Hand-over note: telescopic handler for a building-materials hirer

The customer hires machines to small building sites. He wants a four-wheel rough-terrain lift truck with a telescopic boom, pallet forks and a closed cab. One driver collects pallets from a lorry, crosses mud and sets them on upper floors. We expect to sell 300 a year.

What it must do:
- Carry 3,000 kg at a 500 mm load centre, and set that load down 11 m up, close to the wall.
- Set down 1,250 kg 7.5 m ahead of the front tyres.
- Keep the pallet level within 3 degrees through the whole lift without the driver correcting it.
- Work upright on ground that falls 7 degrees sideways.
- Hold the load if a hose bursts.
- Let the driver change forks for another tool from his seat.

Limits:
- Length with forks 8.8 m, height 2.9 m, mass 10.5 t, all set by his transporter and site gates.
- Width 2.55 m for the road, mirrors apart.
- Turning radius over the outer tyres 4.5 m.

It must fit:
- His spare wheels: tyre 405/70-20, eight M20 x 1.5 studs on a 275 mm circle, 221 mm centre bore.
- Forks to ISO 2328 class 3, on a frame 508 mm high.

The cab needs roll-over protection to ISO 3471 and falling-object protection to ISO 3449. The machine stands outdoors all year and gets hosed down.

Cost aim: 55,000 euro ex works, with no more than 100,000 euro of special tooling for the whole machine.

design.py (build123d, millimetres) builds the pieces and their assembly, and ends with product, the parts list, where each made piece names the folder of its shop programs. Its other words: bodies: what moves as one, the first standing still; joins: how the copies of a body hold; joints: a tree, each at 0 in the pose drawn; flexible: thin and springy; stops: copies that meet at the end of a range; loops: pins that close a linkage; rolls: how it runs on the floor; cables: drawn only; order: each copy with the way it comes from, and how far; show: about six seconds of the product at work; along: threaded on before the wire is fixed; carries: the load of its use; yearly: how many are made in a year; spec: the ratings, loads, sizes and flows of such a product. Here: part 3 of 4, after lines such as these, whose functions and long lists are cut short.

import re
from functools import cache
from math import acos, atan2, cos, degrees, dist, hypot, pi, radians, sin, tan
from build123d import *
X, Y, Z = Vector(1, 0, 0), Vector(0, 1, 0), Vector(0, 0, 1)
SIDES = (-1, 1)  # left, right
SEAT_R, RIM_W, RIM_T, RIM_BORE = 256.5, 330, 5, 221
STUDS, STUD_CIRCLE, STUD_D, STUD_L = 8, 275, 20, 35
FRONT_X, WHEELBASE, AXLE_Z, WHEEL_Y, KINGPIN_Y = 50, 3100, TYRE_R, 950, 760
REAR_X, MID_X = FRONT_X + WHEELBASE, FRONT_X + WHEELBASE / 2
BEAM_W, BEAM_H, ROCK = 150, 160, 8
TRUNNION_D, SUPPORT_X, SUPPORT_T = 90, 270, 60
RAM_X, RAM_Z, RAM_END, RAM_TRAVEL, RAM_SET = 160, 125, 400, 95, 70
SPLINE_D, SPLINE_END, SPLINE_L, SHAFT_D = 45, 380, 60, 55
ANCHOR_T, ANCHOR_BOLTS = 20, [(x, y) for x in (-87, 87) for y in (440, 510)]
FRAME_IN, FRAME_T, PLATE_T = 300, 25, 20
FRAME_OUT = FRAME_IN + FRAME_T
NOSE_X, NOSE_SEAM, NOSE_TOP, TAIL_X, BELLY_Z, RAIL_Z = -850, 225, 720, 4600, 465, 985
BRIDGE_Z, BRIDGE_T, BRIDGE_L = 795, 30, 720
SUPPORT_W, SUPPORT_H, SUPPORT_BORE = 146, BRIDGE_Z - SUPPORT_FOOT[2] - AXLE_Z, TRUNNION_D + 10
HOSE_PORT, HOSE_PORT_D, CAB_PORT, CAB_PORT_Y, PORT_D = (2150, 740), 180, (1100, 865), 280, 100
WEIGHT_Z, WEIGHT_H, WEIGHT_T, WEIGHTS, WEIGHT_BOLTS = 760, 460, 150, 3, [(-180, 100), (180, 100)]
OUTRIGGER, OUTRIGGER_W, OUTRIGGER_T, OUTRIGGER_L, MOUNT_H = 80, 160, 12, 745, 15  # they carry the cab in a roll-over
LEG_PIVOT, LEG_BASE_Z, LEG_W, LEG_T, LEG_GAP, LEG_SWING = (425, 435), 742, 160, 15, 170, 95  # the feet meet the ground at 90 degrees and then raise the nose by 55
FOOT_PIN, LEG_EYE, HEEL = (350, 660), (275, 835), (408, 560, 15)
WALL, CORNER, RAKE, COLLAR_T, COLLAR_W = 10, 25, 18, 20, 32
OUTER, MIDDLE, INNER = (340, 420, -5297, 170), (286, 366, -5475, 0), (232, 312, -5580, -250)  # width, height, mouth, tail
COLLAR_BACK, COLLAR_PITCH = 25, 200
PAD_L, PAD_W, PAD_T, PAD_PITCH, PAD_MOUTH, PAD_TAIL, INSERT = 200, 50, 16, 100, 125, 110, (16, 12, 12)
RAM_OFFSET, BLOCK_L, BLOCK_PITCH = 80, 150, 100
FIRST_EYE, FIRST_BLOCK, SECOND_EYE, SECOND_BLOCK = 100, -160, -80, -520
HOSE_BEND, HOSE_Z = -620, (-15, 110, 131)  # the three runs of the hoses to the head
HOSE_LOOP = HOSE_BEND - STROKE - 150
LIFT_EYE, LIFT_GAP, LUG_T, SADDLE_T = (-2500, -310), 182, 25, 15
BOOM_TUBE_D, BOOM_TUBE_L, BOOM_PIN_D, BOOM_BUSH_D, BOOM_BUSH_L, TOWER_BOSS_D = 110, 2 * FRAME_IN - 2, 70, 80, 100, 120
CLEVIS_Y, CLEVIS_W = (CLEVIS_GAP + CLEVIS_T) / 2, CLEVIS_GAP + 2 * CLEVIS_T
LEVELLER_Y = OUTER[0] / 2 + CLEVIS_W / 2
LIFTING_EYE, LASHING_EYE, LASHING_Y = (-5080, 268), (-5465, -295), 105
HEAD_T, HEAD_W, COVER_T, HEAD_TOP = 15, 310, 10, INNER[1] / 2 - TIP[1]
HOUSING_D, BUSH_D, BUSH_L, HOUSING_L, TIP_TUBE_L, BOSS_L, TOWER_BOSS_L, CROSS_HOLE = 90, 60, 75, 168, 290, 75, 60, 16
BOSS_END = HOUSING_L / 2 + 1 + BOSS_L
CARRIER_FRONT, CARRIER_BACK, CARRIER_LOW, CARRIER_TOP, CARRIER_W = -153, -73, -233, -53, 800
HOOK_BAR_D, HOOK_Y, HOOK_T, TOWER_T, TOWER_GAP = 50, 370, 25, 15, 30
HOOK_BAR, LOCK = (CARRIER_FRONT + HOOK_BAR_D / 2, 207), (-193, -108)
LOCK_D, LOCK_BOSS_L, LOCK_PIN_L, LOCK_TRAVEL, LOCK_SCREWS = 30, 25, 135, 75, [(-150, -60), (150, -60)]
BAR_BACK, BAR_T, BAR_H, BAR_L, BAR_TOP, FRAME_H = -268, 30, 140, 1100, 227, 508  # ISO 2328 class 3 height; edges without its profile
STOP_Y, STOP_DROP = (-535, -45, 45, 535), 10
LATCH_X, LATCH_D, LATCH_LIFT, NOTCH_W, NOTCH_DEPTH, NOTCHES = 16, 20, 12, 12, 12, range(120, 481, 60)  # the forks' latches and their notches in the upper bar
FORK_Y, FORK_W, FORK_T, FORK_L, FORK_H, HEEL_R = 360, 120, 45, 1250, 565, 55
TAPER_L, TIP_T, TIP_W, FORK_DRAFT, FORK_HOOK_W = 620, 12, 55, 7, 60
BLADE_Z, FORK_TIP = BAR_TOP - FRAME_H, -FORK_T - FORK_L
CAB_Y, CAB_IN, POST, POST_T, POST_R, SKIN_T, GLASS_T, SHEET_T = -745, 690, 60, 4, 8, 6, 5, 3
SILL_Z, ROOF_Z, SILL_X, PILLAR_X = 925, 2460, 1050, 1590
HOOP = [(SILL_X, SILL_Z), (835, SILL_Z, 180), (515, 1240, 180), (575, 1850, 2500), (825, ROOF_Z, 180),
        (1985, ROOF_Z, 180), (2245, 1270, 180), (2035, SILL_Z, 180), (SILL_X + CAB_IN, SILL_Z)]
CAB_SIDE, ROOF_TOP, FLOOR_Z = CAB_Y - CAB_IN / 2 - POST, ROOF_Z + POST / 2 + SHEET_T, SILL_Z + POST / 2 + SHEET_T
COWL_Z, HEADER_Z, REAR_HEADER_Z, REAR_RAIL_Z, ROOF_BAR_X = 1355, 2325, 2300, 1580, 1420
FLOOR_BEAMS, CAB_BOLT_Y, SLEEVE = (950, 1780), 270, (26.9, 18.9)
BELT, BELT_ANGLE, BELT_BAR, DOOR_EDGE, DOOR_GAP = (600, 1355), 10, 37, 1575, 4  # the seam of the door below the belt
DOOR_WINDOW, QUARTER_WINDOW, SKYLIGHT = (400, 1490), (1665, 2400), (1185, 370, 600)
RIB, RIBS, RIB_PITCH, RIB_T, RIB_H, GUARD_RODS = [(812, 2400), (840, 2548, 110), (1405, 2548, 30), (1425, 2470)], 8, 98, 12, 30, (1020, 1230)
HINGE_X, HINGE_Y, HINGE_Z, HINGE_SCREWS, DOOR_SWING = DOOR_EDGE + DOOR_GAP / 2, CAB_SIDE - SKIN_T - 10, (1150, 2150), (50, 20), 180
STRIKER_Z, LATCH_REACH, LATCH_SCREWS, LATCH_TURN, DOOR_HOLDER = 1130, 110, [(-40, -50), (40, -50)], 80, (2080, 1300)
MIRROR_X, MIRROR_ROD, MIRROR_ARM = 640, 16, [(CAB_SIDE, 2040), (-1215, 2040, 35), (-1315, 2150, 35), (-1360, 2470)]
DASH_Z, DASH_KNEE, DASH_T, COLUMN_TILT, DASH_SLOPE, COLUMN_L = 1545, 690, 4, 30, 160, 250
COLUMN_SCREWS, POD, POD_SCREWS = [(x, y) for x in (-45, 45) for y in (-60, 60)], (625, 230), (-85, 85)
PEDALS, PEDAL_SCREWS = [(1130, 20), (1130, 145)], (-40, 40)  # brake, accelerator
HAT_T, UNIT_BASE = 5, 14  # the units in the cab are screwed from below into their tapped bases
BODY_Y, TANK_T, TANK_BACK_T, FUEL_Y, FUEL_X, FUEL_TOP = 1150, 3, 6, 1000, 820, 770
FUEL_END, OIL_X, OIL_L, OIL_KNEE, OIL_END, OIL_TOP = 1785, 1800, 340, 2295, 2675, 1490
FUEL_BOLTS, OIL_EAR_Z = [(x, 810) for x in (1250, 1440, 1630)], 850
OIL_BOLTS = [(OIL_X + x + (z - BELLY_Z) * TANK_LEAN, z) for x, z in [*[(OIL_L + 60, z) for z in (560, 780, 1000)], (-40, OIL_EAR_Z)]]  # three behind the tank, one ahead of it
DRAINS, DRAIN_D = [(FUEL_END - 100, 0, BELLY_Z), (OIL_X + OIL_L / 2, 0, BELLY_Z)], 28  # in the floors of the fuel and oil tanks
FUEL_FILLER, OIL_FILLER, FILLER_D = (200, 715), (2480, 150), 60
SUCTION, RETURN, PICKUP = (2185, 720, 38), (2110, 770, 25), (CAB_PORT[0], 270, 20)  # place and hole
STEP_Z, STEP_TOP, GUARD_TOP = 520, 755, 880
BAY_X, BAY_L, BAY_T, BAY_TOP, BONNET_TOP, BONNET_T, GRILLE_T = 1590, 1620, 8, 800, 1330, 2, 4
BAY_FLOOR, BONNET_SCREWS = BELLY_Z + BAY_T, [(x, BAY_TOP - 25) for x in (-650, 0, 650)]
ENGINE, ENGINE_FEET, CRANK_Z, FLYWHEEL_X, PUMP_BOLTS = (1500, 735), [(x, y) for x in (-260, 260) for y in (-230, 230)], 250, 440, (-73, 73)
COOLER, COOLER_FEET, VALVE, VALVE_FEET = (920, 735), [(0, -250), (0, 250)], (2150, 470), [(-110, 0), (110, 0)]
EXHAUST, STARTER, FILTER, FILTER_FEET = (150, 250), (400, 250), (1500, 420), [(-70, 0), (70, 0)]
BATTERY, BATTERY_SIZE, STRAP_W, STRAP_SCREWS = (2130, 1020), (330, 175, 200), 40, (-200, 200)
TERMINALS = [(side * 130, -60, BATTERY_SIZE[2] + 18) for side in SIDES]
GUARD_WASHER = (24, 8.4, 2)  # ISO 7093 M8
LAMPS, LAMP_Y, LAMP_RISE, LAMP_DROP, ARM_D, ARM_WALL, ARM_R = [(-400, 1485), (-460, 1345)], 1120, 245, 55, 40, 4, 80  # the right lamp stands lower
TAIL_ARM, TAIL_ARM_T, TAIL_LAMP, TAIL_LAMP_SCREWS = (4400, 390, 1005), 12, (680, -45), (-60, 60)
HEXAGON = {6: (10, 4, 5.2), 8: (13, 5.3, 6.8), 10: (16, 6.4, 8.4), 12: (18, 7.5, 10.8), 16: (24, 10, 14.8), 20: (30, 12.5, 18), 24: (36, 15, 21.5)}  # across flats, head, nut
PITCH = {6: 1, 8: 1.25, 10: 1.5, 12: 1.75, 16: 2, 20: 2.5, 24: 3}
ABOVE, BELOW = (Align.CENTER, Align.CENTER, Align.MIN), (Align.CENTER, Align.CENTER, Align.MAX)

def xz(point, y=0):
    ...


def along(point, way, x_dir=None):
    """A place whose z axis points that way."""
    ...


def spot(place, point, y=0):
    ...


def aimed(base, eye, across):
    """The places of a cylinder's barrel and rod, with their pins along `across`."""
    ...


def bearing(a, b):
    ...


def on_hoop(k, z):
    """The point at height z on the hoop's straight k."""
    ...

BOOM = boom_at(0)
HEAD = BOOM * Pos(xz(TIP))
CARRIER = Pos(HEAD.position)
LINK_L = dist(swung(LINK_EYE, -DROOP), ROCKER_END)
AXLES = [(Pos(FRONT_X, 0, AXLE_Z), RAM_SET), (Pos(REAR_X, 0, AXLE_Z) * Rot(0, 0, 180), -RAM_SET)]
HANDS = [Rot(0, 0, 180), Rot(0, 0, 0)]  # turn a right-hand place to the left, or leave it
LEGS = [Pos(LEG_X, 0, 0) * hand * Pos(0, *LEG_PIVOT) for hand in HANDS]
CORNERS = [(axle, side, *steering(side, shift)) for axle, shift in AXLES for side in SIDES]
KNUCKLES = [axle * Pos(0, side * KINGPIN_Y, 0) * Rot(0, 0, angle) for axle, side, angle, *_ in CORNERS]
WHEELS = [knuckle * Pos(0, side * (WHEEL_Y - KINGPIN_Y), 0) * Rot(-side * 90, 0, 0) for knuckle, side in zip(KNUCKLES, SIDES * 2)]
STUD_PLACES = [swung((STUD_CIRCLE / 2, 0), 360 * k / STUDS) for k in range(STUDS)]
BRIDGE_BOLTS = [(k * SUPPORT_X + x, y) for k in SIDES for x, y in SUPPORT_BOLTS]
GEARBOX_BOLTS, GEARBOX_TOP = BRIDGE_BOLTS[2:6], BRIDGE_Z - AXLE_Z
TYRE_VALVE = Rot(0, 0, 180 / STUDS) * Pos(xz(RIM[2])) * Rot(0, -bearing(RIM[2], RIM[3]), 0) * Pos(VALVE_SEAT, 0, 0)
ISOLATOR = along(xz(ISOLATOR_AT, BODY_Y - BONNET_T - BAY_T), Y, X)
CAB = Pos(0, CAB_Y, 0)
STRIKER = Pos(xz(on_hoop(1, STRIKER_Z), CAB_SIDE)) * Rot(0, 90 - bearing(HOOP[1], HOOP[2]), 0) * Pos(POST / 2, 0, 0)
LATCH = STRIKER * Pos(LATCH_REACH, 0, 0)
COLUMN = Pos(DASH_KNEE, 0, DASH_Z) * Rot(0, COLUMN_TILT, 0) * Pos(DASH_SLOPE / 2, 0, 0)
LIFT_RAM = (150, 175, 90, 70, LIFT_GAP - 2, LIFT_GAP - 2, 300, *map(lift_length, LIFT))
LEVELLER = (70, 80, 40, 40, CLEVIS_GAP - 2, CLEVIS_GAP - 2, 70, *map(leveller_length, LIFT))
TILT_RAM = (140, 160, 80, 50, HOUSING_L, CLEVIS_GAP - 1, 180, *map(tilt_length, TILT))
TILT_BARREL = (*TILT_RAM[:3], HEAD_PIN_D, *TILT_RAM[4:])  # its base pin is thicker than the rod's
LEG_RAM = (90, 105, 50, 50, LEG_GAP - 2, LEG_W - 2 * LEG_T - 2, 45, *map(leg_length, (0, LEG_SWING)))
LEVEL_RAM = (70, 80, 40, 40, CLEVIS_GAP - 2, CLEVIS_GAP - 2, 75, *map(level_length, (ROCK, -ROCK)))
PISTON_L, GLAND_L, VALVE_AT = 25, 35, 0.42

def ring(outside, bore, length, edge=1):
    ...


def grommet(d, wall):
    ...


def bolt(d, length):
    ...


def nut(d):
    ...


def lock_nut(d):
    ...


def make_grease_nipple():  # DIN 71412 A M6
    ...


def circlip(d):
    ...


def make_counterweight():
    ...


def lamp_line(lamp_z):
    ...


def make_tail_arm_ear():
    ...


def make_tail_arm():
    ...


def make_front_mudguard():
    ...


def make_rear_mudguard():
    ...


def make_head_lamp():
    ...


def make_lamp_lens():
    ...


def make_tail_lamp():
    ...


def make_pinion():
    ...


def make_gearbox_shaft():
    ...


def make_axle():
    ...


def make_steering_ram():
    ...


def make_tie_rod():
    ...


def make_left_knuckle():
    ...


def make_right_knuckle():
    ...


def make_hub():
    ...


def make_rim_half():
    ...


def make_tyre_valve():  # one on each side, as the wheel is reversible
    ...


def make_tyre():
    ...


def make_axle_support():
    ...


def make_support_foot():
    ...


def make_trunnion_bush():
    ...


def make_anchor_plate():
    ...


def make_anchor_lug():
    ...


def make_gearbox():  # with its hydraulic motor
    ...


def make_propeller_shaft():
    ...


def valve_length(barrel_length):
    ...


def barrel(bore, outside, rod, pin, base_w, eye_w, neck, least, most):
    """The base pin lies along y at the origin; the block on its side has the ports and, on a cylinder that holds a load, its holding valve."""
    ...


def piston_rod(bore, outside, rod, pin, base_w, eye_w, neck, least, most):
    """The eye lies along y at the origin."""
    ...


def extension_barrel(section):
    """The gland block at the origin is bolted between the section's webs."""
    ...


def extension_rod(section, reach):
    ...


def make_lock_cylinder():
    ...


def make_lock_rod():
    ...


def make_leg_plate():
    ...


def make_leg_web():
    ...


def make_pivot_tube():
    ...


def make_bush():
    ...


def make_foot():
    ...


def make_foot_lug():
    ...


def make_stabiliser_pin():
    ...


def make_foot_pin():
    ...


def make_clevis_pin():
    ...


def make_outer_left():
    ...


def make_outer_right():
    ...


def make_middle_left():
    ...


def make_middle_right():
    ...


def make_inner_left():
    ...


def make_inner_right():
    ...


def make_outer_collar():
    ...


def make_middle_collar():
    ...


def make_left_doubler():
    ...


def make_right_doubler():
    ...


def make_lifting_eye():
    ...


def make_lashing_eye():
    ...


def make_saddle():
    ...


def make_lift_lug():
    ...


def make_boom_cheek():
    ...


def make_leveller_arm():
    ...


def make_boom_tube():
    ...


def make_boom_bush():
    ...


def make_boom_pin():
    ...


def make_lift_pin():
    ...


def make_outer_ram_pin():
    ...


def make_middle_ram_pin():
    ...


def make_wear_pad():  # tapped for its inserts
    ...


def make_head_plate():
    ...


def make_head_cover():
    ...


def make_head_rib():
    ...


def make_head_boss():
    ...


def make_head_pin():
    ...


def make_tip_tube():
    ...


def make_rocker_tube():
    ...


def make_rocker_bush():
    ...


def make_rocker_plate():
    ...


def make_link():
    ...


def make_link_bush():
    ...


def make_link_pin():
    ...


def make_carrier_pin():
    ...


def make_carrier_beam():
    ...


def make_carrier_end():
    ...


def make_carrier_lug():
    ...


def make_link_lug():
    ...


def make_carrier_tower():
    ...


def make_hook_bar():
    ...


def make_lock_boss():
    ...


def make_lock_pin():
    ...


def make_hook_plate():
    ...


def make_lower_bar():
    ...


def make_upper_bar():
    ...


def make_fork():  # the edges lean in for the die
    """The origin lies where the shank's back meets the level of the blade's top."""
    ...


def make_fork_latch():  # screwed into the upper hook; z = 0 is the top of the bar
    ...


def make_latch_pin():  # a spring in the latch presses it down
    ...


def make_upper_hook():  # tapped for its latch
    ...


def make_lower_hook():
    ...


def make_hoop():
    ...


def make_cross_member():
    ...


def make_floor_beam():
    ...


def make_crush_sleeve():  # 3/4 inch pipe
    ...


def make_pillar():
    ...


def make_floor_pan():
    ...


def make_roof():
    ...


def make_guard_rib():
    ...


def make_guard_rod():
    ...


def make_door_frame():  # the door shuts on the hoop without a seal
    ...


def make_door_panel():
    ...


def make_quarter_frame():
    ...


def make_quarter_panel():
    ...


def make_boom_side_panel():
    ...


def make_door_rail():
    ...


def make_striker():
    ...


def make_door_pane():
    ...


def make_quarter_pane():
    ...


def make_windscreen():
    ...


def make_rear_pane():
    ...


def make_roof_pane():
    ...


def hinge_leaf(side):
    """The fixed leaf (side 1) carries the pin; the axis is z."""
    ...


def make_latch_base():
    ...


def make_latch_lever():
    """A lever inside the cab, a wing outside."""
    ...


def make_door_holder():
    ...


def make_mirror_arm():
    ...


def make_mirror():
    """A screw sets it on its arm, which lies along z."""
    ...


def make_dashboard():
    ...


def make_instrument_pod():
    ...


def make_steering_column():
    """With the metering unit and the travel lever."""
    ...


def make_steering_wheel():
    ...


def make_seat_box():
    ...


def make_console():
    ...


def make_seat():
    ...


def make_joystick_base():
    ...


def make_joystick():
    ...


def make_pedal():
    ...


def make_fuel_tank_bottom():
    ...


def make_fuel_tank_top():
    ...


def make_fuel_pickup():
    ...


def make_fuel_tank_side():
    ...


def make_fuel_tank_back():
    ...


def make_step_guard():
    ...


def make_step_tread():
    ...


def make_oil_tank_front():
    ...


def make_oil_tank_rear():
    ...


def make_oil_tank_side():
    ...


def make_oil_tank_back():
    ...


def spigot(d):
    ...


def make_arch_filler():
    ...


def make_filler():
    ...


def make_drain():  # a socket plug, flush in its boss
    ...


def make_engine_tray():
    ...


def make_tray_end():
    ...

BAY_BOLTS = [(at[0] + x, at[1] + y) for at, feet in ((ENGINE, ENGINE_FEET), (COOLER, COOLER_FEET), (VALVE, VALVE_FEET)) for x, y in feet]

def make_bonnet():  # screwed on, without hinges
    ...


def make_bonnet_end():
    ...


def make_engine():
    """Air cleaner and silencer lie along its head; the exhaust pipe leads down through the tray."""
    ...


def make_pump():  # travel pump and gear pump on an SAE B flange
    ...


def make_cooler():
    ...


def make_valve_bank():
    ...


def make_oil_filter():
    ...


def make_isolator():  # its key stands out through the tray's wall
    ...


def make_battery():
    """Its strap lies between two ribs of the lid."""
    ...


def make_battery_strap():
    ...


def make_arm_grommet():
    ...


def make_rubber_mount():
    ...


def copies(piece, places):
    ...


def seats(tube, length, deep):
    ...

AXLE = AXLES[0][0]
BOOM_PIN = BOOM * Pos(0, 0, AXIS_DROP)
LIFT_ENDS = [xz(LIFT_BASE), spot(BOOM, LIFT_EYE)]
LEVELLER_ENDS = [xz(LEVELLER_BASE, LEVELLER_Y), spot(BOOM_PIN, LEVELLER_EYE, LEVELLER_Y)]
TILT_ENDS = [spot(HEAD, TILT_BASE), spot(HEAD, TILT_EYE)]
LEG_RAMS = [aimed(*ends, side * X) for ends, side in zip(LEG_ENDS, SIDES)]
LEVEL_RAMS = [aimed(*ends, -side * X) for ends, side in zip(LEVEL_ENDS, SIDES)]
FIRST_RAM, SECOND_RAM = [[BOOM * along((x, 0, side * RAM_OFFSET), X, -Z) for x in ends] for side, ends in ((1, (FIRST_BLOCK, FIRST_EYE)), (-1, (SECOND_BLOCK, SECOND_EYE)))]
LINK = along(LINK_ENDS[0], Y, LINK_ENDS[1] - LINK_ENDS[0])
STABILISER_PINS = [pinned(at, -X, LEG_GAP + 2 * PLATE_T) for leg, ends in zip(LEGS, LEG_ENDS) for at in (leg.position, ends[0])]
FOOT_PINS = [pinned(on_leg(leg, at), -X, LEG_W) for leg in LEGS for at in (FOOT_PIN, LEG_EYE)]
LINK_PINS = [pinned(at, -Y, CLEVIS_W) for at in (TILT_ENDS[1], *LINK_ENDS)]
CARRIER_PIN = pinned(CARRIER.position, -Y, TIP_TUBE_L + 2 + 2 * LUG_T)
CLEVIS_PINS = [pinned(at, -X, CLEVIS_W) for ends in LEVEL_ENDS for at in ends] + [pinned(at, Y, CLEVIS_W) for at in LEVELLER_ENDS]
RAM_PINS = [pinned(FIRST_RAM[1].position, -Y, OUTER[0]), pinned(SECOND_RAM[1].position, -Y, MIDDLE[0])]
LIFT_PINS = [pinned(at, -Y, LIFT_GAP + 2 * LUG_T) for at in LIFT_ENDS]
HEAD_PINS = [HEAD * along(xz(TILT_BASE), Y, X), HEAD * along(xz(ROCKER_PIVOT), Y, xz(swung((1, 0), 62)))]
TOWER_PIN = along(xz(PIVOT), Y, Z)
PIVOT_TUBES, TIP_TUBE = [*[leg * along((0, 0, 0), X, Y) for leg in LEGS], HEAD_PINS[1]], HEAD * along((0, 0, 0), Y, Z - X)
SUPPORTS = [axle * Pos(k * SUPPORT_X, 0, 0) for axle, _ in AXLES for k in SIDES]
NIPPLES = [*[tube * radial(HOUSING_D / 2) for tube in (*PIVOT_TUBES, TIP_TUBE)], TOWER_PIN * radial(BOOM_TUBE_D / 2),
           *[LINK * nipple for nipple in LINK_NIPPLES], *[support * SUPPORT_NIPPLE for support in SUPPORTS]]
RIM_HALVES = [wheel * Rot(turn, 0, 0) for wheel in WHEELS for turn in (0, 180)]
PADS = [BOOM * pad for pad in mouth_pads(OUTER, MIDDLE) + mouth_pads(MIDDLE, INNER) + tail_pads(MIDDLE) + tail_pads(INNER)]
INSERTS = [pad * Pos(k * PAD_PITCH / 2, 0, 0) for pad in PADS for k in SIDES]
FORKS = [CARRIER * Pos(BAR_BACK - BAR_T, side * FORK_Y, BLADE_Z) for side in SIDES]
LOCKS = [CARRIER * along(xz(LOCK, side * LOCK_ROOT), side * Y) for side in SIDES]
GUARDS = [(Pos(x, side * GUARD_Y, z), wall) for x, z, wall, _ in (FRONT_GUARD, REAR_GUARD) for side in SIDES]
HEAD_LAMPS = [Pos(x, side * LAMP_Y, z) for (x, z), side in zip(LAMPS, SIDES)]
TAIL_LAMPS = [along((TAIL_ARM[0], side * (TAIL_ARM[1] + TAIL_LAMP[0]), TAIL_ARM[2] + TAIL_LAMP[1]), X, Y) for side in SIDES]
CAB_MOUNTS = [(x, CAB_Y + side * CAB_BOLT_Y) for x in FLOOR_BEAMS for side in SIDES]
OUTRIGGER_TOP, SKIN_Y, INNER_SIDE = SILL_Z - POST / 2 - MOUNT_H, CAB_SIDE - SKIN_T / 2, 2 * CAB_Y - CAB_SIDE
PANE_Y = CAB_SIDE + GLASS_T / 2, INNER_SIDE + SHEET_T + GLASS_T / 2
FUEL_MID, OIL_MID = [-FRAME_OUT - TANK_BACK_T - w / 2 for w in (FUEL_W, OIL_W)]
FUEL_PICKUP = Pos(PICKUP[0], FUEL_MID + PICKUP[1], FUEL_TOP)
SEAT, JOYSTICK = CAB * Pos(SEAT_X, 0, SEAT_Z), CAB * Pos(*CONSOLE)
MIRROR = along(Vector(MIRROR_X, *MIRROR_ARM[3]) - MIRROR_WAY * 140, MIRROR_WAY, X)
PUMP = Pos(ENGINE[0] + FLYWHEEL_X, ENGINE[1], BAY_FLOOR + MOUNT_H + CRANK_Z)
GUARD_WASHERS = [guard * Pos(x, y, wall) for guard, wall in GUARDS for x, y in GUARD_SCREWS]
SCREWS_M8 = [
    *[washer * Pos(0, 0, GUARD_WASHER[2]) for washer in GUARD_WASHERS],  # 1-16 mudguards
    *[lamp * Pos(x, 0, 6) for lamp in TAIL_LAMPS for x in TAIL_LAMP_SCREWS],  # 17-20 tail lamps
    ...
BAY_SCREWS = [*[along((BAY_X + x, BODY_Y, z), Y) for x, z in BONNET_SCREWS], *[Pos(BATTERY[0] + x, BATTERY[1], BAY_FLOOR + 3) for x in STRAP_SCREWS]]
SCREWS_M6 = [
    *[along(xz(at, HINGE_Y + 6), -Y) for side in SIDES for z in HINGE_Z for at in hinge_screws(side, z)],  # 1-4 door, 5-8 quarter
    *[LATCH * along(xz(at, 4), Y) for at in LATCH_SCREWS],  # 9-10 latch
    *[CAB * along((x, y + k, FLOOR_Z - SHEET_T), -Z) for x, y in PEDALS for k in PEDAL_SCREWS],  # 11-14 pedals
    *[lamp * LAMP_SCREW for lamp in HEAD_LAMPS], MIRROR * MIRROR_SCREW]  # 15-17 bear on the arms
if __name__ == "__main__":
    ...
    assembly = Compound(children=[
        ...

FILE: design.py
        *copies(make_tail_arm_ear(), [Pos(TAIL_ARM[0] + FRAME_T / 2, 0, 0) * hand * Pos(0, *TAIL_ARM[1:]) for hand in HANDS]),  # Tail arm ear
        Pos() * make_engine_tray(),  # Engine tray
        *copies(make_tray_end(), [Pos(BAY_X + k * (BAY_L - BAY_T) / 2, 0, 0) for k in SIDES]),  # Tray end
        *copies(make_counterweight(), [Pos(TAIL_X - PLATE_T - (k + 0.5) * WEIGHT_T, 0, WEIGHT_Z) for k in range(WEIGHTS)]),  # Counterweight
        *copies(Cylinder(12, 530, align=BELOW), [along((TAIL_X + 30, y, WEIGHT_Z + z), X) for y, z in WEIGHT_BOLTS]),  # Weight rod

        *copies(lock_nut(24), [along((x, y, WEIGHT_Z + z), way) for x, way in ((TAIL_X, X), (TAIL_X - PLATE_T - WEIGHTS * WEIGHT_T, -X)) for y, z in WEIGHT_BOLTS]),  # Weight nut
        *copies(make_tail_arm(), [Pos(TAIL_ARM[0] - TAIL_ARM_T / 2, 0, 0) * hand * Pos(0, *TAIL_ARM[1:]) for hand in HANDS]),  # Tail arm
        *copies(ring(44, 25, 4, edge=0), [along((TAIL_ARM[0] - TAIL_ARM_T, side * TAIL_ARM[1], TAIL_ARM[2]), -X) for side in SIDES]),  # Tail arm washer
        *copies(bolt(24, 40), [along((TAIL_ARM[0] - TAIL_ARM_T - 4, side * TAIL_ARM[1], TAIL_ARM[2]), -X) for side in SIDES]),  # Tail arm bolt
        *copies(make_tail_lamp(), TAIL_LAMPS),  # Tail lamp
        *copies(make_head_lamp(), HEAD_LAMPS),  # Head lamp
        *copies(make_lamp_lens(), [lamp * along((-154, 0, 0), -X) for lamp in HEAD_LAMPS]),  # Lamp lens
        *copies(make_arm_grommet(), [Pos(x, 0, 0) * hand * Pos(0, *lamp_line(z)[0]) for (x, z), hand in zip(LAMPS, HANDS)]),  # Arm grommet
        *copies(make_front_mudguard(), [guard for guard, _ in GUARDS[:2]]),  # Front mudguard
        *copies(make_rear_mudguard(), [guard for guard, _ in GUARDS[2:]]),  # Rear mudguard
        *copies(ring(*GUARD_WASHER, edge=0), GUARD_WASHERS),  # Mudguard washer

        *copies(make_axle(), [axle for axle, _ in AXLES]),  # Axle
        *copies(make_steering_ram(), [axle * Pos(RAM_X, shift, RAM_Z) for axle, shift in AXLES]),  # Steering ram
        *copies(make_tie_rod(), [axle * Pos(*ram, RAM_Z) * Rot(0, 0, bearing(ram, arm)) for axle, _, _, ram, arm in CORNERS]),  # Tie rod
        *copies(make_left_knuckle(), KNUCKLES[::2]),  # Left knuckle
        *copies(make_right_knuckle(), KNUCKLES[1::2]),  # Right knuckle
        *copies(make_hub(), WHEELS),  # Hub
        *copies(make_rim_half(), RIM_HALVES),  # Rim half
        *copies(make_tyre_valve(), [half * TYRE_VALVE for half in RIM_HALVES]),  # Tyre valve
        *copies(make_tyre(), [Pos(wheel.position) * Rot(0, 0, corner[2]) * Rot(-90, 0, 7) for wheel, corner in zip(WHEELS, CORNERS)]),  # Tyre
        *copies(nut(STUD_D), [wheel * Pos(x, y, RIM_T) for wheel in WHEELS for x, y in STUD_PLACES]),  # Wheel nut
        *copies(make_axle_support(), SUPPORTS),  # Axle support
        *copies(make_support_foot(), [support * Pos(0, 0, SUPPORT_H) for support in SUPPORTS]),  # Support foot
        *copies(make_trunnion_bush(), [support * along((-SUPPORT_T / 2, 0, 0), X, Y) for support in SUPPORTS]),  # Trunnion bush
        *copies(bolt(20, 55), [Pos(x + dx, y, BRIDGE_Z + BRIDGE_T) for x, bolts in ((FRONT_X, BRIDGE_BOLTS), (REAR_X, BRIDGE_BOLTS), (MID_X, GEARBOX_BOLTS)) for dx, y in bolts]),  # Bridge bolt
        Pos(MID_X, 0, AXLE_Z) * make_gearbox(),  # Gearbox
        along((MID_X, 0, AXLE_Z), X, Z) * make_gearbox_shaft(),  # Gearbox shaft
        *copies(make_pinion(), [axle * along((0, 0, 0), X, Z) for axle, _ in AXLES]),  # Pinion
        *copies(make_propeller_shaft(), [along((MID_X + k * WHEELBASE / 4, 0, AXLE_Z), X, Z) for k in SIDES]),  # Propeller shaft
        *copies(make_anchor_plate(), [AXLE * hand * Pos(0, 0, k * (BEAM_H + ANCHOR_T) / 2) for k in (1, -1) for hand in HANDS]),  # Anchor plate
        *copies(make_anchor_lug(), [AXLE * hand * Pos(k * CLEVIS_Y, 0, 0) for hand in HANDS for k in SIDES]),  # Anchor lug
        *copies(bolt(20, 230), [AXLE * hand * along((x, y, -BEAM_H / 2 - ANCHOR_T), -Z) for hand in HANDS for x, y in ANCHOR_BOLTS]),  # Anchor bolt

        *copies(lock_nut(20), [AXLE * hand * Pos(x, y, BEAM_H / 2 + ANCHOR_T) for hand in HANDS for x, y in ANCHOR_BOLTS]),  # Anchor nut
        *copies(barrel(*LEVEL_RAM), [ram[0] for ram in LEVEL_RAMS]),  # Level barrel
        *copies(piston_rod(*LEVEL_RAM), [ram[1] for ram in LEVEL_RAMS]),  # Level rod

        *copies(make_leg_plate(), [leg * Pos(k * (LEG_W - LEG_T) / 2, 0, 0) for leg in LEGS for k in SIDES]),  # Leg plate
        *copies(make_leg_web(), [leg * Rot(58, 0, 0) * Pos(0, 0, -48) for leg in LEGS]),  # Leg web
        *copies(make_pivot_tube(), PIVOT_TUBES[:2]),  # Pivot tube
        *copies(make_foot(), [leg * Pos(0, *FOOT_PIN) for leg in LEGS]),  # Foot
        *copies(make_foot_lug(), [leg * Pos(k * (LEG_W / 2 - 1.5 * LEG_T - 1), *FOOT_PIN) for leg in LEGS for k in SIDES]),  # Foot lug
        *copies(barrel(*LEG_RAM), [ram[0] for ram in LEG_RAMS]),  # Stabiliser barrel
        *copies(piston_rod(*LEG_RAM), [ram[1] for ram in LEG_RAMS]),  # Stabiliser rod
        *copies(make_stabiliser_pin(), [pin for pin, _ in STABILISER_PINS]),  # Stabiliser pin
        *copies(make_foot_pin(), [pin for pin, _ in FOOT_PINS]),  # Foot pin

        BOOM * make_outer_left(),  # Outer left
        BOOM * make_outer_right(),  # Outer right
        BOOM * make_middle_left(),  # Middle left
        BOOM * make_middle_right(),  # Middle right
        BOOM * make_inner_left(),  # Inner left
        BOOM * make_inner_right(),  # Inner right
        *copies(make_outer_collar(), [BOOM * Pos(OUTER[2] + COLLAR_BACK + x, 0, 0) * Rot(0, RAKE, 0) for x in (0, COLLAR_PITCH)]),  # Outer collar
        BOOM * Pos(MIDDLE[2] + COLLAR_BACK, 0, 0) * Rot(0, RAKE, 0) * make_middle_collar(),  # Middle collar
        BOOM * make_left_doubler(),  # Left doubler
        BOOM * make_right_doubler(),  # Right doubler
        BOOM * Pos(xz(LIFTING_EYE)) * make_lifting_eye(),  # Lifting eye
        *copies(make_lashing_eye(), [BOOM * Pos(xz(LASHING_EYE, side * LASHING_Y)) for side in SIDES]),  # Lashing eye
        BOOM * Pos(LIFT_EYE[0], 0, -(OUTER[1] + SADDLE_T) / 2) * make_saddle(),  # Saddle
        *copies(make_lift_lug(), [BOOM * Pos(xz(LIFT_EYE, side * (LIFT_GAP + LUG_T) / 2)) for side in SIDES]),  # Lift lug
        *copies(make_boom_cheek(), [BOOM_PIN * Pos(0, side * (LEVELLER_Y - CLEVIS_Y), 0) for side in SIDES]),  # Boom cheek
        BOOM_PIN * Pos(0, LEVELLER_Y + CLEVIS_Y, 0) * make_leveller_arm(),  # Leveller arm
        TOWER_PIN * make_boom_tube(),  # Boom tube
        *copies(make_boom_bush(), seats(TOWER_PIN, BOOM_TUBE_L, BOOM_BUSH_L)),  # Boom bush
        TOWER_PIN * make_boom_pin(),  # Boom pin
        TOWER_PIN * along((TOWER_BOSS_D / 2, 0, FRAME_IN + TOWER_BOSS_L - CROSS_HOLE), X) * bolt(12, 140),  # Boom pin bolt
        *copies(make_wear_pad(), PADS),  # Wear pad
        *copies(ring(*INSERT, edge=0), INSERTS),  # Pad insert
        *copies(bolt(12, 20), [insert * along((0, 0, -WALL), -Z, X) for insert in INSERTS]),  # Pad screw
        FIRST_RAM[0] * extension_barrel(MIDDLE),  # First barrel
        FIRST_RAM[1] * extension_rod(OUTER, FIRST_EYE - FIRST_BLOCK),  # First rod
        SECOND_RAM[0] * extension_barrel(INNER),  # Second barrel
        SECOND_RAM[1] * extension_rod(MIDDLE, SECOND_EYE - SECOND_BLOCK),  # Second rod
        *copies(bolt(20, 40), [ram[0] * along((0, side * box[0] / 2, k * BLOCK_PITCH / 2), side * Y) for ram, box in ((FIRST_RAM, MIDDLE), (SECOND_RAM, INNER)) for side in SIDES for k in SIDES]),  # Barrel bolt
        RAM_PINS[0][0] * make_outer_ram_pin(),  # Outer ram pin
        RAM_PINS[1][0] * make_middle_ram_pin(),  # Middle ram pin
        aimed(*LIFT_ENDS, -Y)[0] * barrel(*LIFT_RAM),  # Lift barrel
        aimed(*LIFT_ENDS, -Y)[1] * piston_rod(*LIFT_RAM),  # Lift rod
        aimed(*LEVELLER_ENDS, Y)[0] * barrel(*LEVELLER),  # Leveller barrel
        aimed(*LEVELLER_ENDS, Y)[1] * piston_rod(*LEVELLER),  # Leveller rod
        *copies(make_lift_pin(), [pin for pin, _ in LIFT_PINS]),  # Lift pin
        *copies(make_clevis_pin(), [pin for pin, _ in CLEVIS_PINS]),  # Clevis pin

        *copies(make_head_plate(), [HEAD * Pos(0, side * (INNER[0] + HEAD_T) / 2, 0) for side in SIDES]),  # Head plate
        HEAD * make_head_cover(),  # Head cover
        *copies(make_head_rib(), [HEAD * Pos(0, side * (INNER[0] + HEAD_W) / 4, 0) for side in SIDES]),  # Head rib
        *copies(make_head_boss(), [pin * along((0, 0, side * (BOSS_END - BOSS_L)), side * Z, X) for pin in HEAD_PINS for side in SIDES]),  # Head boss
        *copies(make_head_pin(), HEAD_PINS),  # Head pin
        *copies(bolt(12, 110), [pin * along((HOUSING_D / 2, 0, BOSS_END - CROSS_HOLE), X, Y) for pin in HEAD_PINS]),  # Head pin bolt
        *copies(lock_nut(12), [TOWER_PIN * along((-TOWER_BOSS_D / 2, 0, FRAME_IN + TOWER_BOSS_L - CROSS_HOLE), -X), *[pin * along((-HOUSING_D / 2, 0, BOSS_END - CROSS_HOLE), -X, Y) for pin in HEAD_PINS]]),  # Pin nut
        TIP_TUBE * make_tip_tube(),  # Tip tube
        aimed(*TILT_ENDS, -Y)[0] * barrel(*TILT_BARREL),  # Tilt barrel
        aimed(*TILT_ENDS, -Y)[1] * piston_rod(*TILT_RAM),  # Tilt rod
        *copies(make_rocker_plate(), [HEAD * Pos(0, side * CLEVIS_Y, 0) for side in SIDES]),  # Rocker plate
        PIVOT_TUBES[2] * make_rocker_tube(),  # Rocker tube
        *copies(make_rocker_bush(), seats(PIVOT_TUBES[2], HOUSING_L, BUSH_L)),  # Rocker bush
        LINK * make_link(),  # Link
        *copies(make_bush(), [*[seat for tube in PIVOT_TUBES[:2] for seat in seats(tube, HOUSING_L, BUSH_L)], *seats(TIP_TUBE, TIP_TUBE_L, BUSH_L)]),  # Bush
        *copies(make_link_bush(), [LINK * Pos(x, 0, -BUSH_L / 2) * Rot(0, 0, 90) for x in (0, LINK_L)]),  # Link bush
        *copies(make_grease_nipple(), NIPPLES),  # Grease nipple
        *copies(make_link_pin(), [pin for pin, _ in LINK_PINS]),  # Link pin
        CARRIER_PIN[0] * make_carrier_pin(),  # Carrier pin
        *copies(circlip(50), [clip for _, clip in (*STABILISER_PINS, *FOOT_PINS, *LINK_PINS, CARRIER_PIN)]),  # Circlip 50
        *copies(circlip(40), [clip for _, clip in CLEVIS_PINS + RAM_PINS]),  # Circlip 40
        *copies(circlip(70), [clip for _, clip in LIFT_PINS]),  # Circlip 70

        CARRIER * Pos((CARRIER_FRONT + CARRIER_BACK) / 2, 0, (CARRIER_LOW + CARRIER_TOP) / 2) * make_carrier_beam(),  # Carrier beam
        *copies(make_carrier_end(), [CARRIER * Pos(0, side * (CARRIER_W / 2 + 6), 0) for side in SIDES]),  # Carrier end
        *copies(make_carrier_lug(), [CARRIER * Pos(0, side * (TIP_TUBE_L + 2 + LUG_T) / 2, 0) for side in SIDES]),  # Carrier lug
        *copies(make_link_lug(), [CARRIER * Pos(0, side * CLEVIS_Y, 0) for side in SIDES]),  # Link lug
        *copies(make_carrier_tower(), [CARRIER * Pos(0, side * HOOK_Y + k * (TOWER_GAP + TOWER_T) / 2, 0) for side in SIDES for k in SIDES]),  # Carrier tower
        *copies(make_hook_bar(), [CARRIER * along(xz(HOOK_BAR, side * HOOK_Y), Y) for side in SIDES]),  # Hook bar
        *copies(make_lock_boss(), [CARRIER * along(xz(LOCK, side * HOOK_Y + k * (TOWER_GAP / 2 + TOWER_T)), k * Y) for side in SIDES for k in SIDES]),  # Lock boss
        CARRIER * Pos(xz(LOCK)) * make_lock_cylinder(),  # Lock cylinder
        *copies(make_lock_rod(), LOCKS),  # Lock rod
        *copies(make_lock_pin(), LOCKS),  # Lock pin
        *copies(bolt(10, 25), [CARRIER * along((CARRIER_FRONT - 11, y, LOCK[1] + z), -X) for y, z in LOCK_SCREWS]),  # Lock screw
        *copies(make_hook_plate(), [CARRIER * Pos(0, side * HOOK_Y, 0) for side in SIDES]),  # Hook plate
        CARRIER * Pos(BAR_BACK - BAR_T / 2, 0, BAR_TOP - BAR_H / 2) * make_upper_bar(),  # Upper bar
        CARRIER * Pos(BAR_BACK - BAR_T / 2, 0, BLADE_Z + BAR_H / 2) * make_lower_bar(),  # Lower bar
        *copies(make_fork(), FORKS),  # Fork
        *copies(make_upper_hook(), [fork * Pos(0, 0, FRAME_H) for fork in FORKS]),  # Upper hook

        *copies(make_fork_latch(), [fork * Pos(LATCH_X, 0, FRAME_H) for fork in FORKS]),  # Fork latch
        *copies(make_latch_pin(), [fork * Pos(LATCH_X, 0, FRAME_H) for fork in FORKS]),  # Latch pin
        *copies(make_lower_hook(), FORKS),  # Lower hook

        *copies(make_hoop(), [CAB * Pos(0, side * (CAB_IN + POST) / 2, 0) for side in SIDES]),  # Hoop
        *copies(make_cross_member(), [*[CAB * Pos(xz(on_hoop(k, z))) * Rot(0, 90 - bearing(HOOP[k], HOOP[k + 1]) % 180, 0) for k, z in ((2, COWL_Z), (3, HEADER_Z), (5, REAR_HEADER_Z), (5, REAR_RAIL_Z))], CAB * Pos(ROOF_BAR_X, 0, ROOF_Z)]),  # Cross member
        *copies(make_cross_member(), [CAB * Pos(SILL_X + CAB_IN / 2, side * (CAB_IN + POST) / 2, SILL_Z) * Rot(0, 0, 90) for side in SIDES]),  # Cross member
        *copies(make_floor_beam(), [CAB * Pos(x, 0, SILL_Z) for x in FLOOR_BEAMS]),  # Floor beam
        *copies(make_crush_sleeve(), [Pos(x, y, SILL_Z - POST / 2) for x, y in CAB_MOUNTS]),  # Crush sleeve
        *copies(make_pillar(), [CAB * Pos(PILLAR_X, side * (CAB_IN + POST) / 2, (SILL_Z + ROOF_Z) / 2) * Rot(-side * 90, 0, 0) for side in SIDES]),  # Pillar
        CAB * make_floor_pan(),  # Floor pan
        CAB * make_roof(),  # Roof
        *copies(make_guard_rib(), [CAB * Pos(0, (k - (RIBS - 1) / 2) * RIB_PITCH, 0) for k in range(RIBS)]),  # Guard rib
        *copies(make_guard_rod(), [CAB * along((x, 0, RIB[1][1] + RIB_H / 2), Y) for x in GUARD_RODS]),  # Guard rod
        Pos(0, SKIN_Y, 0) * make_door_frame(),  # Door frame
        Pos(0, SKIN_Y, 0) * make_door_panel(),  # Door panel
        Pos(BELT[0], CAB_SIDE + 15, BELT[1] - BELT_BAR) * Rot(0, -BELT_ANGLE, 0) * Pos(480, 0, 0) * make_door_rail(),  # Door rail
        Pos(0, SKIN_Y, 0) * make_quarter_frame(),  # Quarter frame
        Pos(0, SKIN_Y, 0) * make_quarter_panel(),  # Quarter panel
        Pos(0, INNER_SIDE + SHEET_T / 2, 0) * make_boom_side_panel(),  # Boom side panel
        STRIKER * Pos(0, 21, 0) * make_striker(),  # Striker
        LATCH * make_latch_base(),  # Latch base
        LATCH * make_latch_lever(),  # Latch lever
        along(xz(DOOR_HOLDER, CAB_SIDE - SKIN_T), -Y) * make_door_holder(),  # Door holder
        *copies(hinge_leaf(1), [Pos(HINGE_X, HINGE_Y, z) for z in HINGE_Z]),  # Fixed leaf
        *copies(hinge_leaf(-1), [Pos(HINGE_X, HINGE_Y, z) for z in HINGE_Z]),  # Door leaf
        *copies(make_door_pane(), [Pos(0, y, 0) for y in PANE_Y]),  # Door pane
        *copies(make_quarter_pane(), [Pos(0, y, 0) for y in PANE_Y]),  # Quarter pane
        CAB * make_windscreen(),  # Windscreen
        CAB * Pos(xz(on_hoop(5, (REAR_HEADER_Z + REAR_RAIL_Z) / 2))) * Rot(0, -bearing(HOOP[5], HOOP[6]), 0) * Pos(0, 0, (POST + GLASS_T) / 2) * make_rear_pane(),  # Rear pane
        CAB * Pos(SKYLIGHT[0], 0, ROOF_TOP + GLASS_T / 2) * make_roof_pane(),  # Roof pane
        Pos(MIRROR_X, 0, 0) * make_mirror_arm(),  # Mirror arm
        MIRROR * make_mirror(),  # Mirror
        CAB * make_dashboard(),  # Dashboard
        CAB * Pos(*POD, DASH_Z) * make_instrument_pod(),  # Instrument pod
        CAB * COLUMN * make_steering_column(),  # Steering column
        CAB * COLUMN * Pos(0, 0, COLUMN_L) * make_steering_wheel(),  # Steering wheel
        SEAT * make_seat_box(),  # Seat box
        SEAT * make_seat(),  # Seat
        JOYSTICK * make_console(),  # Console
        JOYSTICK * make_joystick_base(),  # Joystick base
        JOYSTICK * Pos(0, 0, 25) * make_joystick(),  # Joystick

        *copies(make_pedal(), [CAB * Pos(x, y, FLOOR_Z) for x, y in PEDALS]),  # Pedal
        *copies(make_rubber_mount(), [*[Pos(x, y, OUTRIGGER_TOP) for x, y in CAB_MOUNTS], *[Pos(x, y, BAY_FLOOR) for x, y in BAY_BOLTS[:6]]]),  # Rubber mount
        *copies(bolt(16, 180), [Pos(x, y, FLOOR_Z) for x, y in CAB_MOUNTS]),  # Cab bolt
        CAB * Pos(CAB_PORT[0], CAB_PORT_Y, FLOOR_Z) * grommet(PORT_D, SHEET_T),  # Floor grommet
        along(xz(CAB_PORT, -FRAME_OUT), -Y) * grommet(PORT_D, FRAME_T),  # Port grommet
        along(xz(HOSE_PORT, FRAME_OUT), Y) * grommet(HOSE_PORT_D, FRAME_T),  # Hose grommet
        *copies(lock_nut(16), [along((x, y, OUTRIGGER_TOP - OUTRIGGER), -Z) for x, y in CAB_MOUNTS]),  # Cab nut

        Pos(0, FUEL_MID, 0) * make_fuel_tank_bottom(),  # Fuel tank bottom
        Pos(0, FUEL_MID, FUEL_TOP - TANK_T / 2) * make_fuel_tank_top(),  # Fuel tank top
        Pos(0, TANK_T / 2 - FUEL_Y, 0) * make_fuel_tank_side(),  # Fuel tank side
        Pos(0, -FRAME_OUT - TANK_BACK_T / 2, 0) * make_fuel_tank_back(),  # Fuel tank back
        FUEL_PICKUP * make_fuel_pickup(),  # Fuel pickup
        Pos(0, -BODY_Y, 0) * make_step_guard(),  # Step guard
        Pos(0, -BODY_Y, STEP_Z - 2.5) * make_step_tread(),  # Step tread
        Pos(0, OIL_MID, 0) * make_oil_tank_front(),  # Oil tank front
        Pos(0, OIL_MID, 0) * make_oil_tank_rear(),  # Oil tank rear
        Pos(0, TANK_T / 2 - BODY_Y, 0) * make_oil_tank_side(),  # Oil tank side
        Pos(0, -FRAME_OUT - TANK_BACK_T / 2, 0) * make_oil_tank_back(),  # Oil tank back
        along(xz(SUCTION, -FRAME_OUT), Y) * spigot(SUCTION[2]),  # Suction spigot
        along(xz(RETURN, -FRAME_OUT), Y) * spigot(RETURN[2]),  # Return spigot
        Pos(0, TANK_T / 2 - BODY_Y, 0) * make_arch_filler(),  # Arch filler
        *copies(make_filler(), [Pos(0, FUEL_MID, 0) * along((FUEL_X, *FUEL_FILLER), -X), Pos(0, OIL_MID, 0) * Pos(*OIL_FILLER, OIL_TOP)]),  # Filler
        *copies(make_drain(), [Pos(0, y, 0) * along(at, -Z) for y, at in zip((FUEL_MID, OIL_MID), DRAINS)]),  # Drain
        *copies(bolt(16, 25), [along(xz(at, -FRAME_OUT - TANK_BACK_T), -Y) for at in FUEL_BOLTS + OIL_BOLTS]),  # Tank bolt
        Pos(*ENGINE, BAY_FLOOR + MOUNT_H) * make_engine(),  # Engine
        PUMP * make_pump(),  # Pump
        *copies(bolt(12, 40), [PUMP * along((16, y, 0), X) for y in PUMP_BOLTS]),  # Pump bolt
        Pos(*COOLER, BAY_FLOOR + MOUNT_H) * make_cooler(),  # Cooler
        Pos(*VALVE, BAY_FLOOR) * make_valve_bank(),  # Valve bank
        Pos(*FILTER, BAY_FLOOR) * make_oil_filter(),  # Oil filter
        ISOLATOR * make_isolator(),  # Isolator
        *copies(bolt(16, 45), [along((x, y, BELLY_Z), -Z) for x, y in BAY_BOLTS]),  # Bay bolt
        Pos(*BATTERY, BAY_FLOOR) * make_battery(),  # Battery
        Pos(*BATTERY, BAY_FLOOR) * make_battery_strap(),  # Battery strap
        Pos(BAY_X, 0, 0) * make_bonnet(),  # Bonnet
        *copies(make_bonnet_end(), [Pos(BAY_X + k * (BAY_L - GRILLE_T) / 2, 0, 0) for k in SIDES]),  # Bonnet end
        *copies(bolt(8, 12), BAY_SCREWS),  # Bay screw
        *copies(bolt(8, 16), SCREWS_M8),  # Screw M8
        *copies(bolt(6, 10), SCREWS_M6),  # Screw M6
    ])


# ---------------------------------------------------------------- the product

def names(text):
    """'Deck, Bridge 1-3, Bush 2 4' gives the names of those copies."""
    found = []
    for piece, numbers in re.findall(r"\s*((?:Circlip \d\d|[^,])+?)((?: \d+(?:-\d+)?)*)(?:,|$)", text):
        for first, last in re.findall(r"(\d+)-?(\d*)", numbers or "1"):
            found += [f"{piece}-{k}" for k in range(int(first), int(last or first) + 1)]
    return found


def made(material, finish, pieces):
    return {name: {"folder": name.lower().replace(" ", "_"), "material": material, "finish": finish} for name in pieces.split(", ")}


def unit(what, material="steel", **parts):
    """A bought unit; each part has its finish and mass in kg."""
    return {name.replace("_", " "): {"bought": what, "material": material, "finish": finish, "grams": kg * 1000, **({"threads": threads} if threads else {})}
            for name, (finish, kg, *threads) in parts.items()}


def thread(d, start, way, length, male=False, pitch=None):
    return {"male": male, "d": d, "pitch": pitch or PITCH[d], "from": Vector(start), "to": Vector(start) + way * length}


def joined(how, these, those):
    """Each of these is joined to each of those."""
    return [[a, b, how] for a in names(these) for b in names(those)]


def paired(how, these, those):
    """These are shared out evenly among those."""
    these, those = names(these), names(those)
    return [[a, those[k * len(those) // len(these)], how] for k, a in enumerate(these)]


def put(what, way=None, travel=300):
    step = {"put": [what] if what[0] == "@" else names(what)}
    return step if way is None else {**step, "path": way} if isinstance(way, list) else {**step, "from": way, "travel": travel}


def group(name, *steps):
    return {"group": name, "steps": list(steps)}


def out(place):
    return Plane(place).z_dir


def hinge(name, on, at, axis, span=None, moves=None, **more):
    return {"name": name, "type": "hinge", "on": on, "moves": moves or name, "at": Vector(at), "axis": axis, **({"range": list(span)} if span else {}), **more}


def slide(name, on, at, axis, span=None, moves=None, **more):
    return {**hinge(name, on, at, axis, span, moves, **more), "type": "slide"}


def cylinder(name, on, ends, axis, ram=None, parts=None, **more):
    """The barrel swings on its base pin and the rod slides in it; the holding valve of a driven one locks its oil."""
    reach = ends[1] - ends[0]
    if ram:
        more.update(span=[length - reach.length for length in ram[-2:]], holds_by=names(parts))
    return [hinge(f"{name} barrel", on, ends[0], axis), slide(name, f"{name} barrel", ends[1], reach.normalized(), moves=f"{name} rod", **more)]


def thrust(bore):
    return round(BAR / 10 * pi * bore**2 / 4)


def stroke(length, angle):
    return length(angle) - length(0)


def loop(a, b, at, axis):
    return {"between": [a, b], "at": at, "axis": axis}


S355, S235, ALLOY = "structural steel S355", "mild steel S235", "alloy steel 42CrMo4"
YELLOW, GREY, BLACK, ZINC, PLASTIC = "#e8b416 paint", "dark grey paint", "black paint", "zinc steel", "black plastic"
HANDED = list(zip(("left", "right"), SIDES, (1, 2)))
WHEEL_NAMES = ["front left", "front right", "rear right", "rear left"]
KNUCKLE_COPIES = names("Left knuckle 1, Right knuckle 1, Left knuckle 2, Right knuckle 2")
BOOM_WAY, BOOM_UP = Plane(BOOM).x_dir, out(BOOM)
HOOK_REACH = FORK_HOOK_W / 2 + HEXAGON[8][0] / 2
RATING, LOAD_X, BAR = 29400, FORKS[0].position.X - FORK_T - 500, 270  # 3000 kg at 500 mm; the relief pressure
BEHIND_DOOR = [100 * Y, 450 * X, 750 * Z, -1100 * X]
FORK_SLIDE = (STOP_Y[2] + HOOK_REACH - FORK_Y, STOP_Y[3] - HOOK_REACH - FORK_Y)


def on(body, place, *points):
    return [(body, (place * Pos(point)).position) for point in points]


def fixed(*points):
    return on("chassis", Pos(), *points)


def line(d, route, shift=Vector()):
    """A hose or cable through points of bodies: straight runs, rounded corners."""
    through = []
    for k, ((body, a), (next_body, b)) in enumerate(zip(route, route[1:]), 2):
        way = (b - a).normalized()
        corner = way * min(70, 0.4 * (b - a).length)
        through += [[body, a + shift + corner * (k > 2), way], [next_body, b + shift - corner * (k < len(route)), way]]
    return {"d": d, "finish": "black rubber", "through": through}


def twin(d, route, across=X + Y):
    """Feed and return, side by side."""
    return [line(d, route, across * side * 0.55 * d) for side in SIDES]


def from_valve(k, z=0):
    """From a spool's ports through the side plate."""
    x = VALVE[0] + 60 * k
    return fixed((x, VALVE[1] - 42, BAY_FLOOR + 110), (x, VALVE[1] - 50, 660), *[(HOSE_PORT[0] + 20 * k, y, HOSE_PORT[1] + z) for y in (FRAME_OUT + 45, FRAME_IN - 45)])


def to_cylinder(body, place, ram):
    """Along the barrel into the end of its holding valve."""
    end = ram[-2] - ram[-3]
    x, z = ram[1] / 2 + 18, VALVE_AT * end - valve_length(end) / 2
    return on(body, place, (x, 0, z - 50), (x, 0, z))


def forward(y, x):
    """Above the bridges, inside the side plates."""
    return fixed((2000, y, 860), (1800, y, 870), (x, y, 870))


def from_cab(*points):
    x, y = CAB_PORT[0], CAB_Y + CAB_PORT_Y
    return fixed(*points, (x, y, FLOOR_Z + 90), (x, y, CAB_PORT[1] - 10), (x, -FRAME_IN + 60, CAB_PORT[1]))


def through_boom(y):
    """Forward beside the cylinders, round a loop that rolls at half the head's speed, back to a bend at the inner section's tail, and on under its roof to the head."""
    low, high, roof = HOSE_Z
    return (on("middle boom", BOOM, (-20, y, low), (HOSE_LOOP, y, low), (HOSE_LOOP, y, high))
            + on("inner boom", BOOM, (HOSE_BEND, y, high), (HOSE_BEND, y, roof), (-5200, y, roof), (-5400, y, -20)))


def base_threads(screws, d=8):
    return [thread(d, (x, y, 0), Z, UNIT_BASE) for x, y in screws]


def block_threads(section):
    return [thread(20, (0, y * (section[0] / 2 - WALL), z * BLOCK_PITCH / 2), -y * Y, 40) for y in SIDES for z in SIDES]


def stabiliser_steps(hand, side, k):
    a, b, way = 2 * k - 1, 2 * k, side * Y
    return [
        group(f"{hand} foot", put(f"Foot {k}"), put(f"Foot lug {a}-{b}", -way)),
        group(f"{hand} leg", put(f"Leg plate {a}"), put(f"Leg web {k}", side * X), put(f"Leg plate {b}", side * X), put(f"Pivot tube {k}", X),
              put(f"Bush {a}", -side * X), put(f"Bush {b}", side * X), *nipple_steps(k), put(f"@{hand} foot", way), put(f"Foot pin {a}", -X), put(f"Circlip 50 {4 + a}", X)),
        put(f"@{hand} leg", way, 900), put(f"Stabiliser pin {a}", -X), put(f"Circlip 50 {a}", X, 40),
        put(f"Stabiliser barrel {k}, Stabiliser rod {k}", Z - 0.3 * way, 900), put(f"Stabiliser pin {b}, Foot pin {b}", -X), put(f"Circlip 50 {b} {4 + b}", X, 40)]


def axle_steps(k):
    a, b, way = 2 * k - 1, 2 * k, Plane(AXLES[k - 1][0]).x_dir
    return [
        *[group(f"support {j}", put(f"Axle support {j}"), put(f"Support foot {j}", Z), put(f"Trunnion bush {j}", X), *nipple_steps(7 + j)) for j in (a, b)],
        group(f"axle {k}", put(f"Axle {k}, Pinion {k}, Steering ram {k}, Tie rod {a}-{b}, Left knuckle {k}, Right knuckle {k}, Hub {a}-{b}"), put(f"@support {a}", -way), put(f"@support {b}", way)),
        put(f"@axle {k}", [-way * (SPLINE_L + 2), -900 * Z])]

def wheel_steps(k):
    way = out(WHEELS[k - 1])
    valves = [put(f"Tyre valve {j}", [-45 * out(at), 100 * Plane(at).x_dir]) for j in (2 * k - 1, 2 * k) for at in [RIM_HALVES[j - 1] * TYRE_VALVE]]
    return [group(f"wheel {k}", put(f"Rim half {2 * k}"), put(f"Rim half {2 * k - 1}", way), *valves, put(f"Tyre {k}", way, 500)),
            put(f"@wheel {k}", way, 700), put(f"Wheel nut {STUDS * (k - 1) + 1}-{STUDS * k}", way)]


def pad_steps(first, way):
    """Six pads slide into the gap and take two screws each; at a tail the screws go in from inside."""
    pads = list(enumerate(PADS, 1))[first - 1:first + 5]
    return [*[put(f"@pad {k}", way, 600) for k, _ in pads],
            *[put(f"Pad screw {2 * k - 1}-{2 * k}", [-22 * out(pad), 700 * way] if way == BOOM_WAY else [-60 * out(pad)]) for k, pad in pads]]


def nipple_steps(*numbers):
    return [put(f"Grease nipple {k}", out(NIPPLES[k - 1]), 15) for k in numbers]


def on_engine(*points):
    return on("chassis", Pos(*ENGINE, BAY_FLOOR + MOUNT_H), *points)


def on_valve(x):
    return fixed((VALVE[0] + x, VALVE[1] + 42, 700), (VALVE[0] + x, VALVE[1] + 42, BAY_FLOOR + 110))


PUMP_X, PUMP_Y, PUMP_Z = PUMP.position
THROUGH_PORT = fixed((1900, 200, 880), *[(HOSE_PORT[0], y, HOSE_PORT[1] + 50) for y in (FRAME_IN - 60, FRAME_OUT + 60)])
TO_BAY = fixed((1250, -230, 880)) + THROUGH_PORT
TO_ENGINE = TO_BAY + fixed((1950, 430, 900)) + on_engine((300, -300, 420), (300, -140, 420))
TO_BOOM = fixed((2400, 200, 870), (3200, 135, 880), (3550, 135, 1060), (4570, 135, 1060), (4570, 60, 1400)) + on("outer boom", BOOM, (260, 0, 0))
TO_FRONT, TO_REAR = fixed((1180, -160, 870), (700, -200, 760)), fixed((2000, -200, 870), (2500, -200, 760))
FROM_POD, FROM_COLUMN = [from_cab(at, at - 60 * Z, (800, CAB_Y + 200, 1300)) for at in (spot(CAB, (POD[0], DASH_Z), POD[1]), (CAB * COLUMN).position)]
FROM_BRAKE, FROM_ACCELERATOR = [from_cab((x - 35, CAB_Y + y, FLOOR_Z + 35), (x - 90, CAB_Y + y, FLOOR_Z + 45)) for x, y in PEDALS]
PLUS, MINUS = [Vector(*BATTERY, BAY_FLOOR) + Vector(at) for at in TERMINALS]
BATTERY_STUD, STARTER_STUD, FUSED_STUD = [on("chassis", ISOLATOR, (x, -130, -30), (x, -50, -30)) for x in (35, -35, 0)]
HOSES = [
    line(50, fixed(xz(SUCTION, 20 - FRAME_OUT), xz(SUCTION, FRAME_OUT + 60), (PUMP_X + 290, PUMP_Y - 130, PUMP_Z), (PUMP_X + 290, PUMP_Y - 45, PUMP_Z))),  # tank to pumps
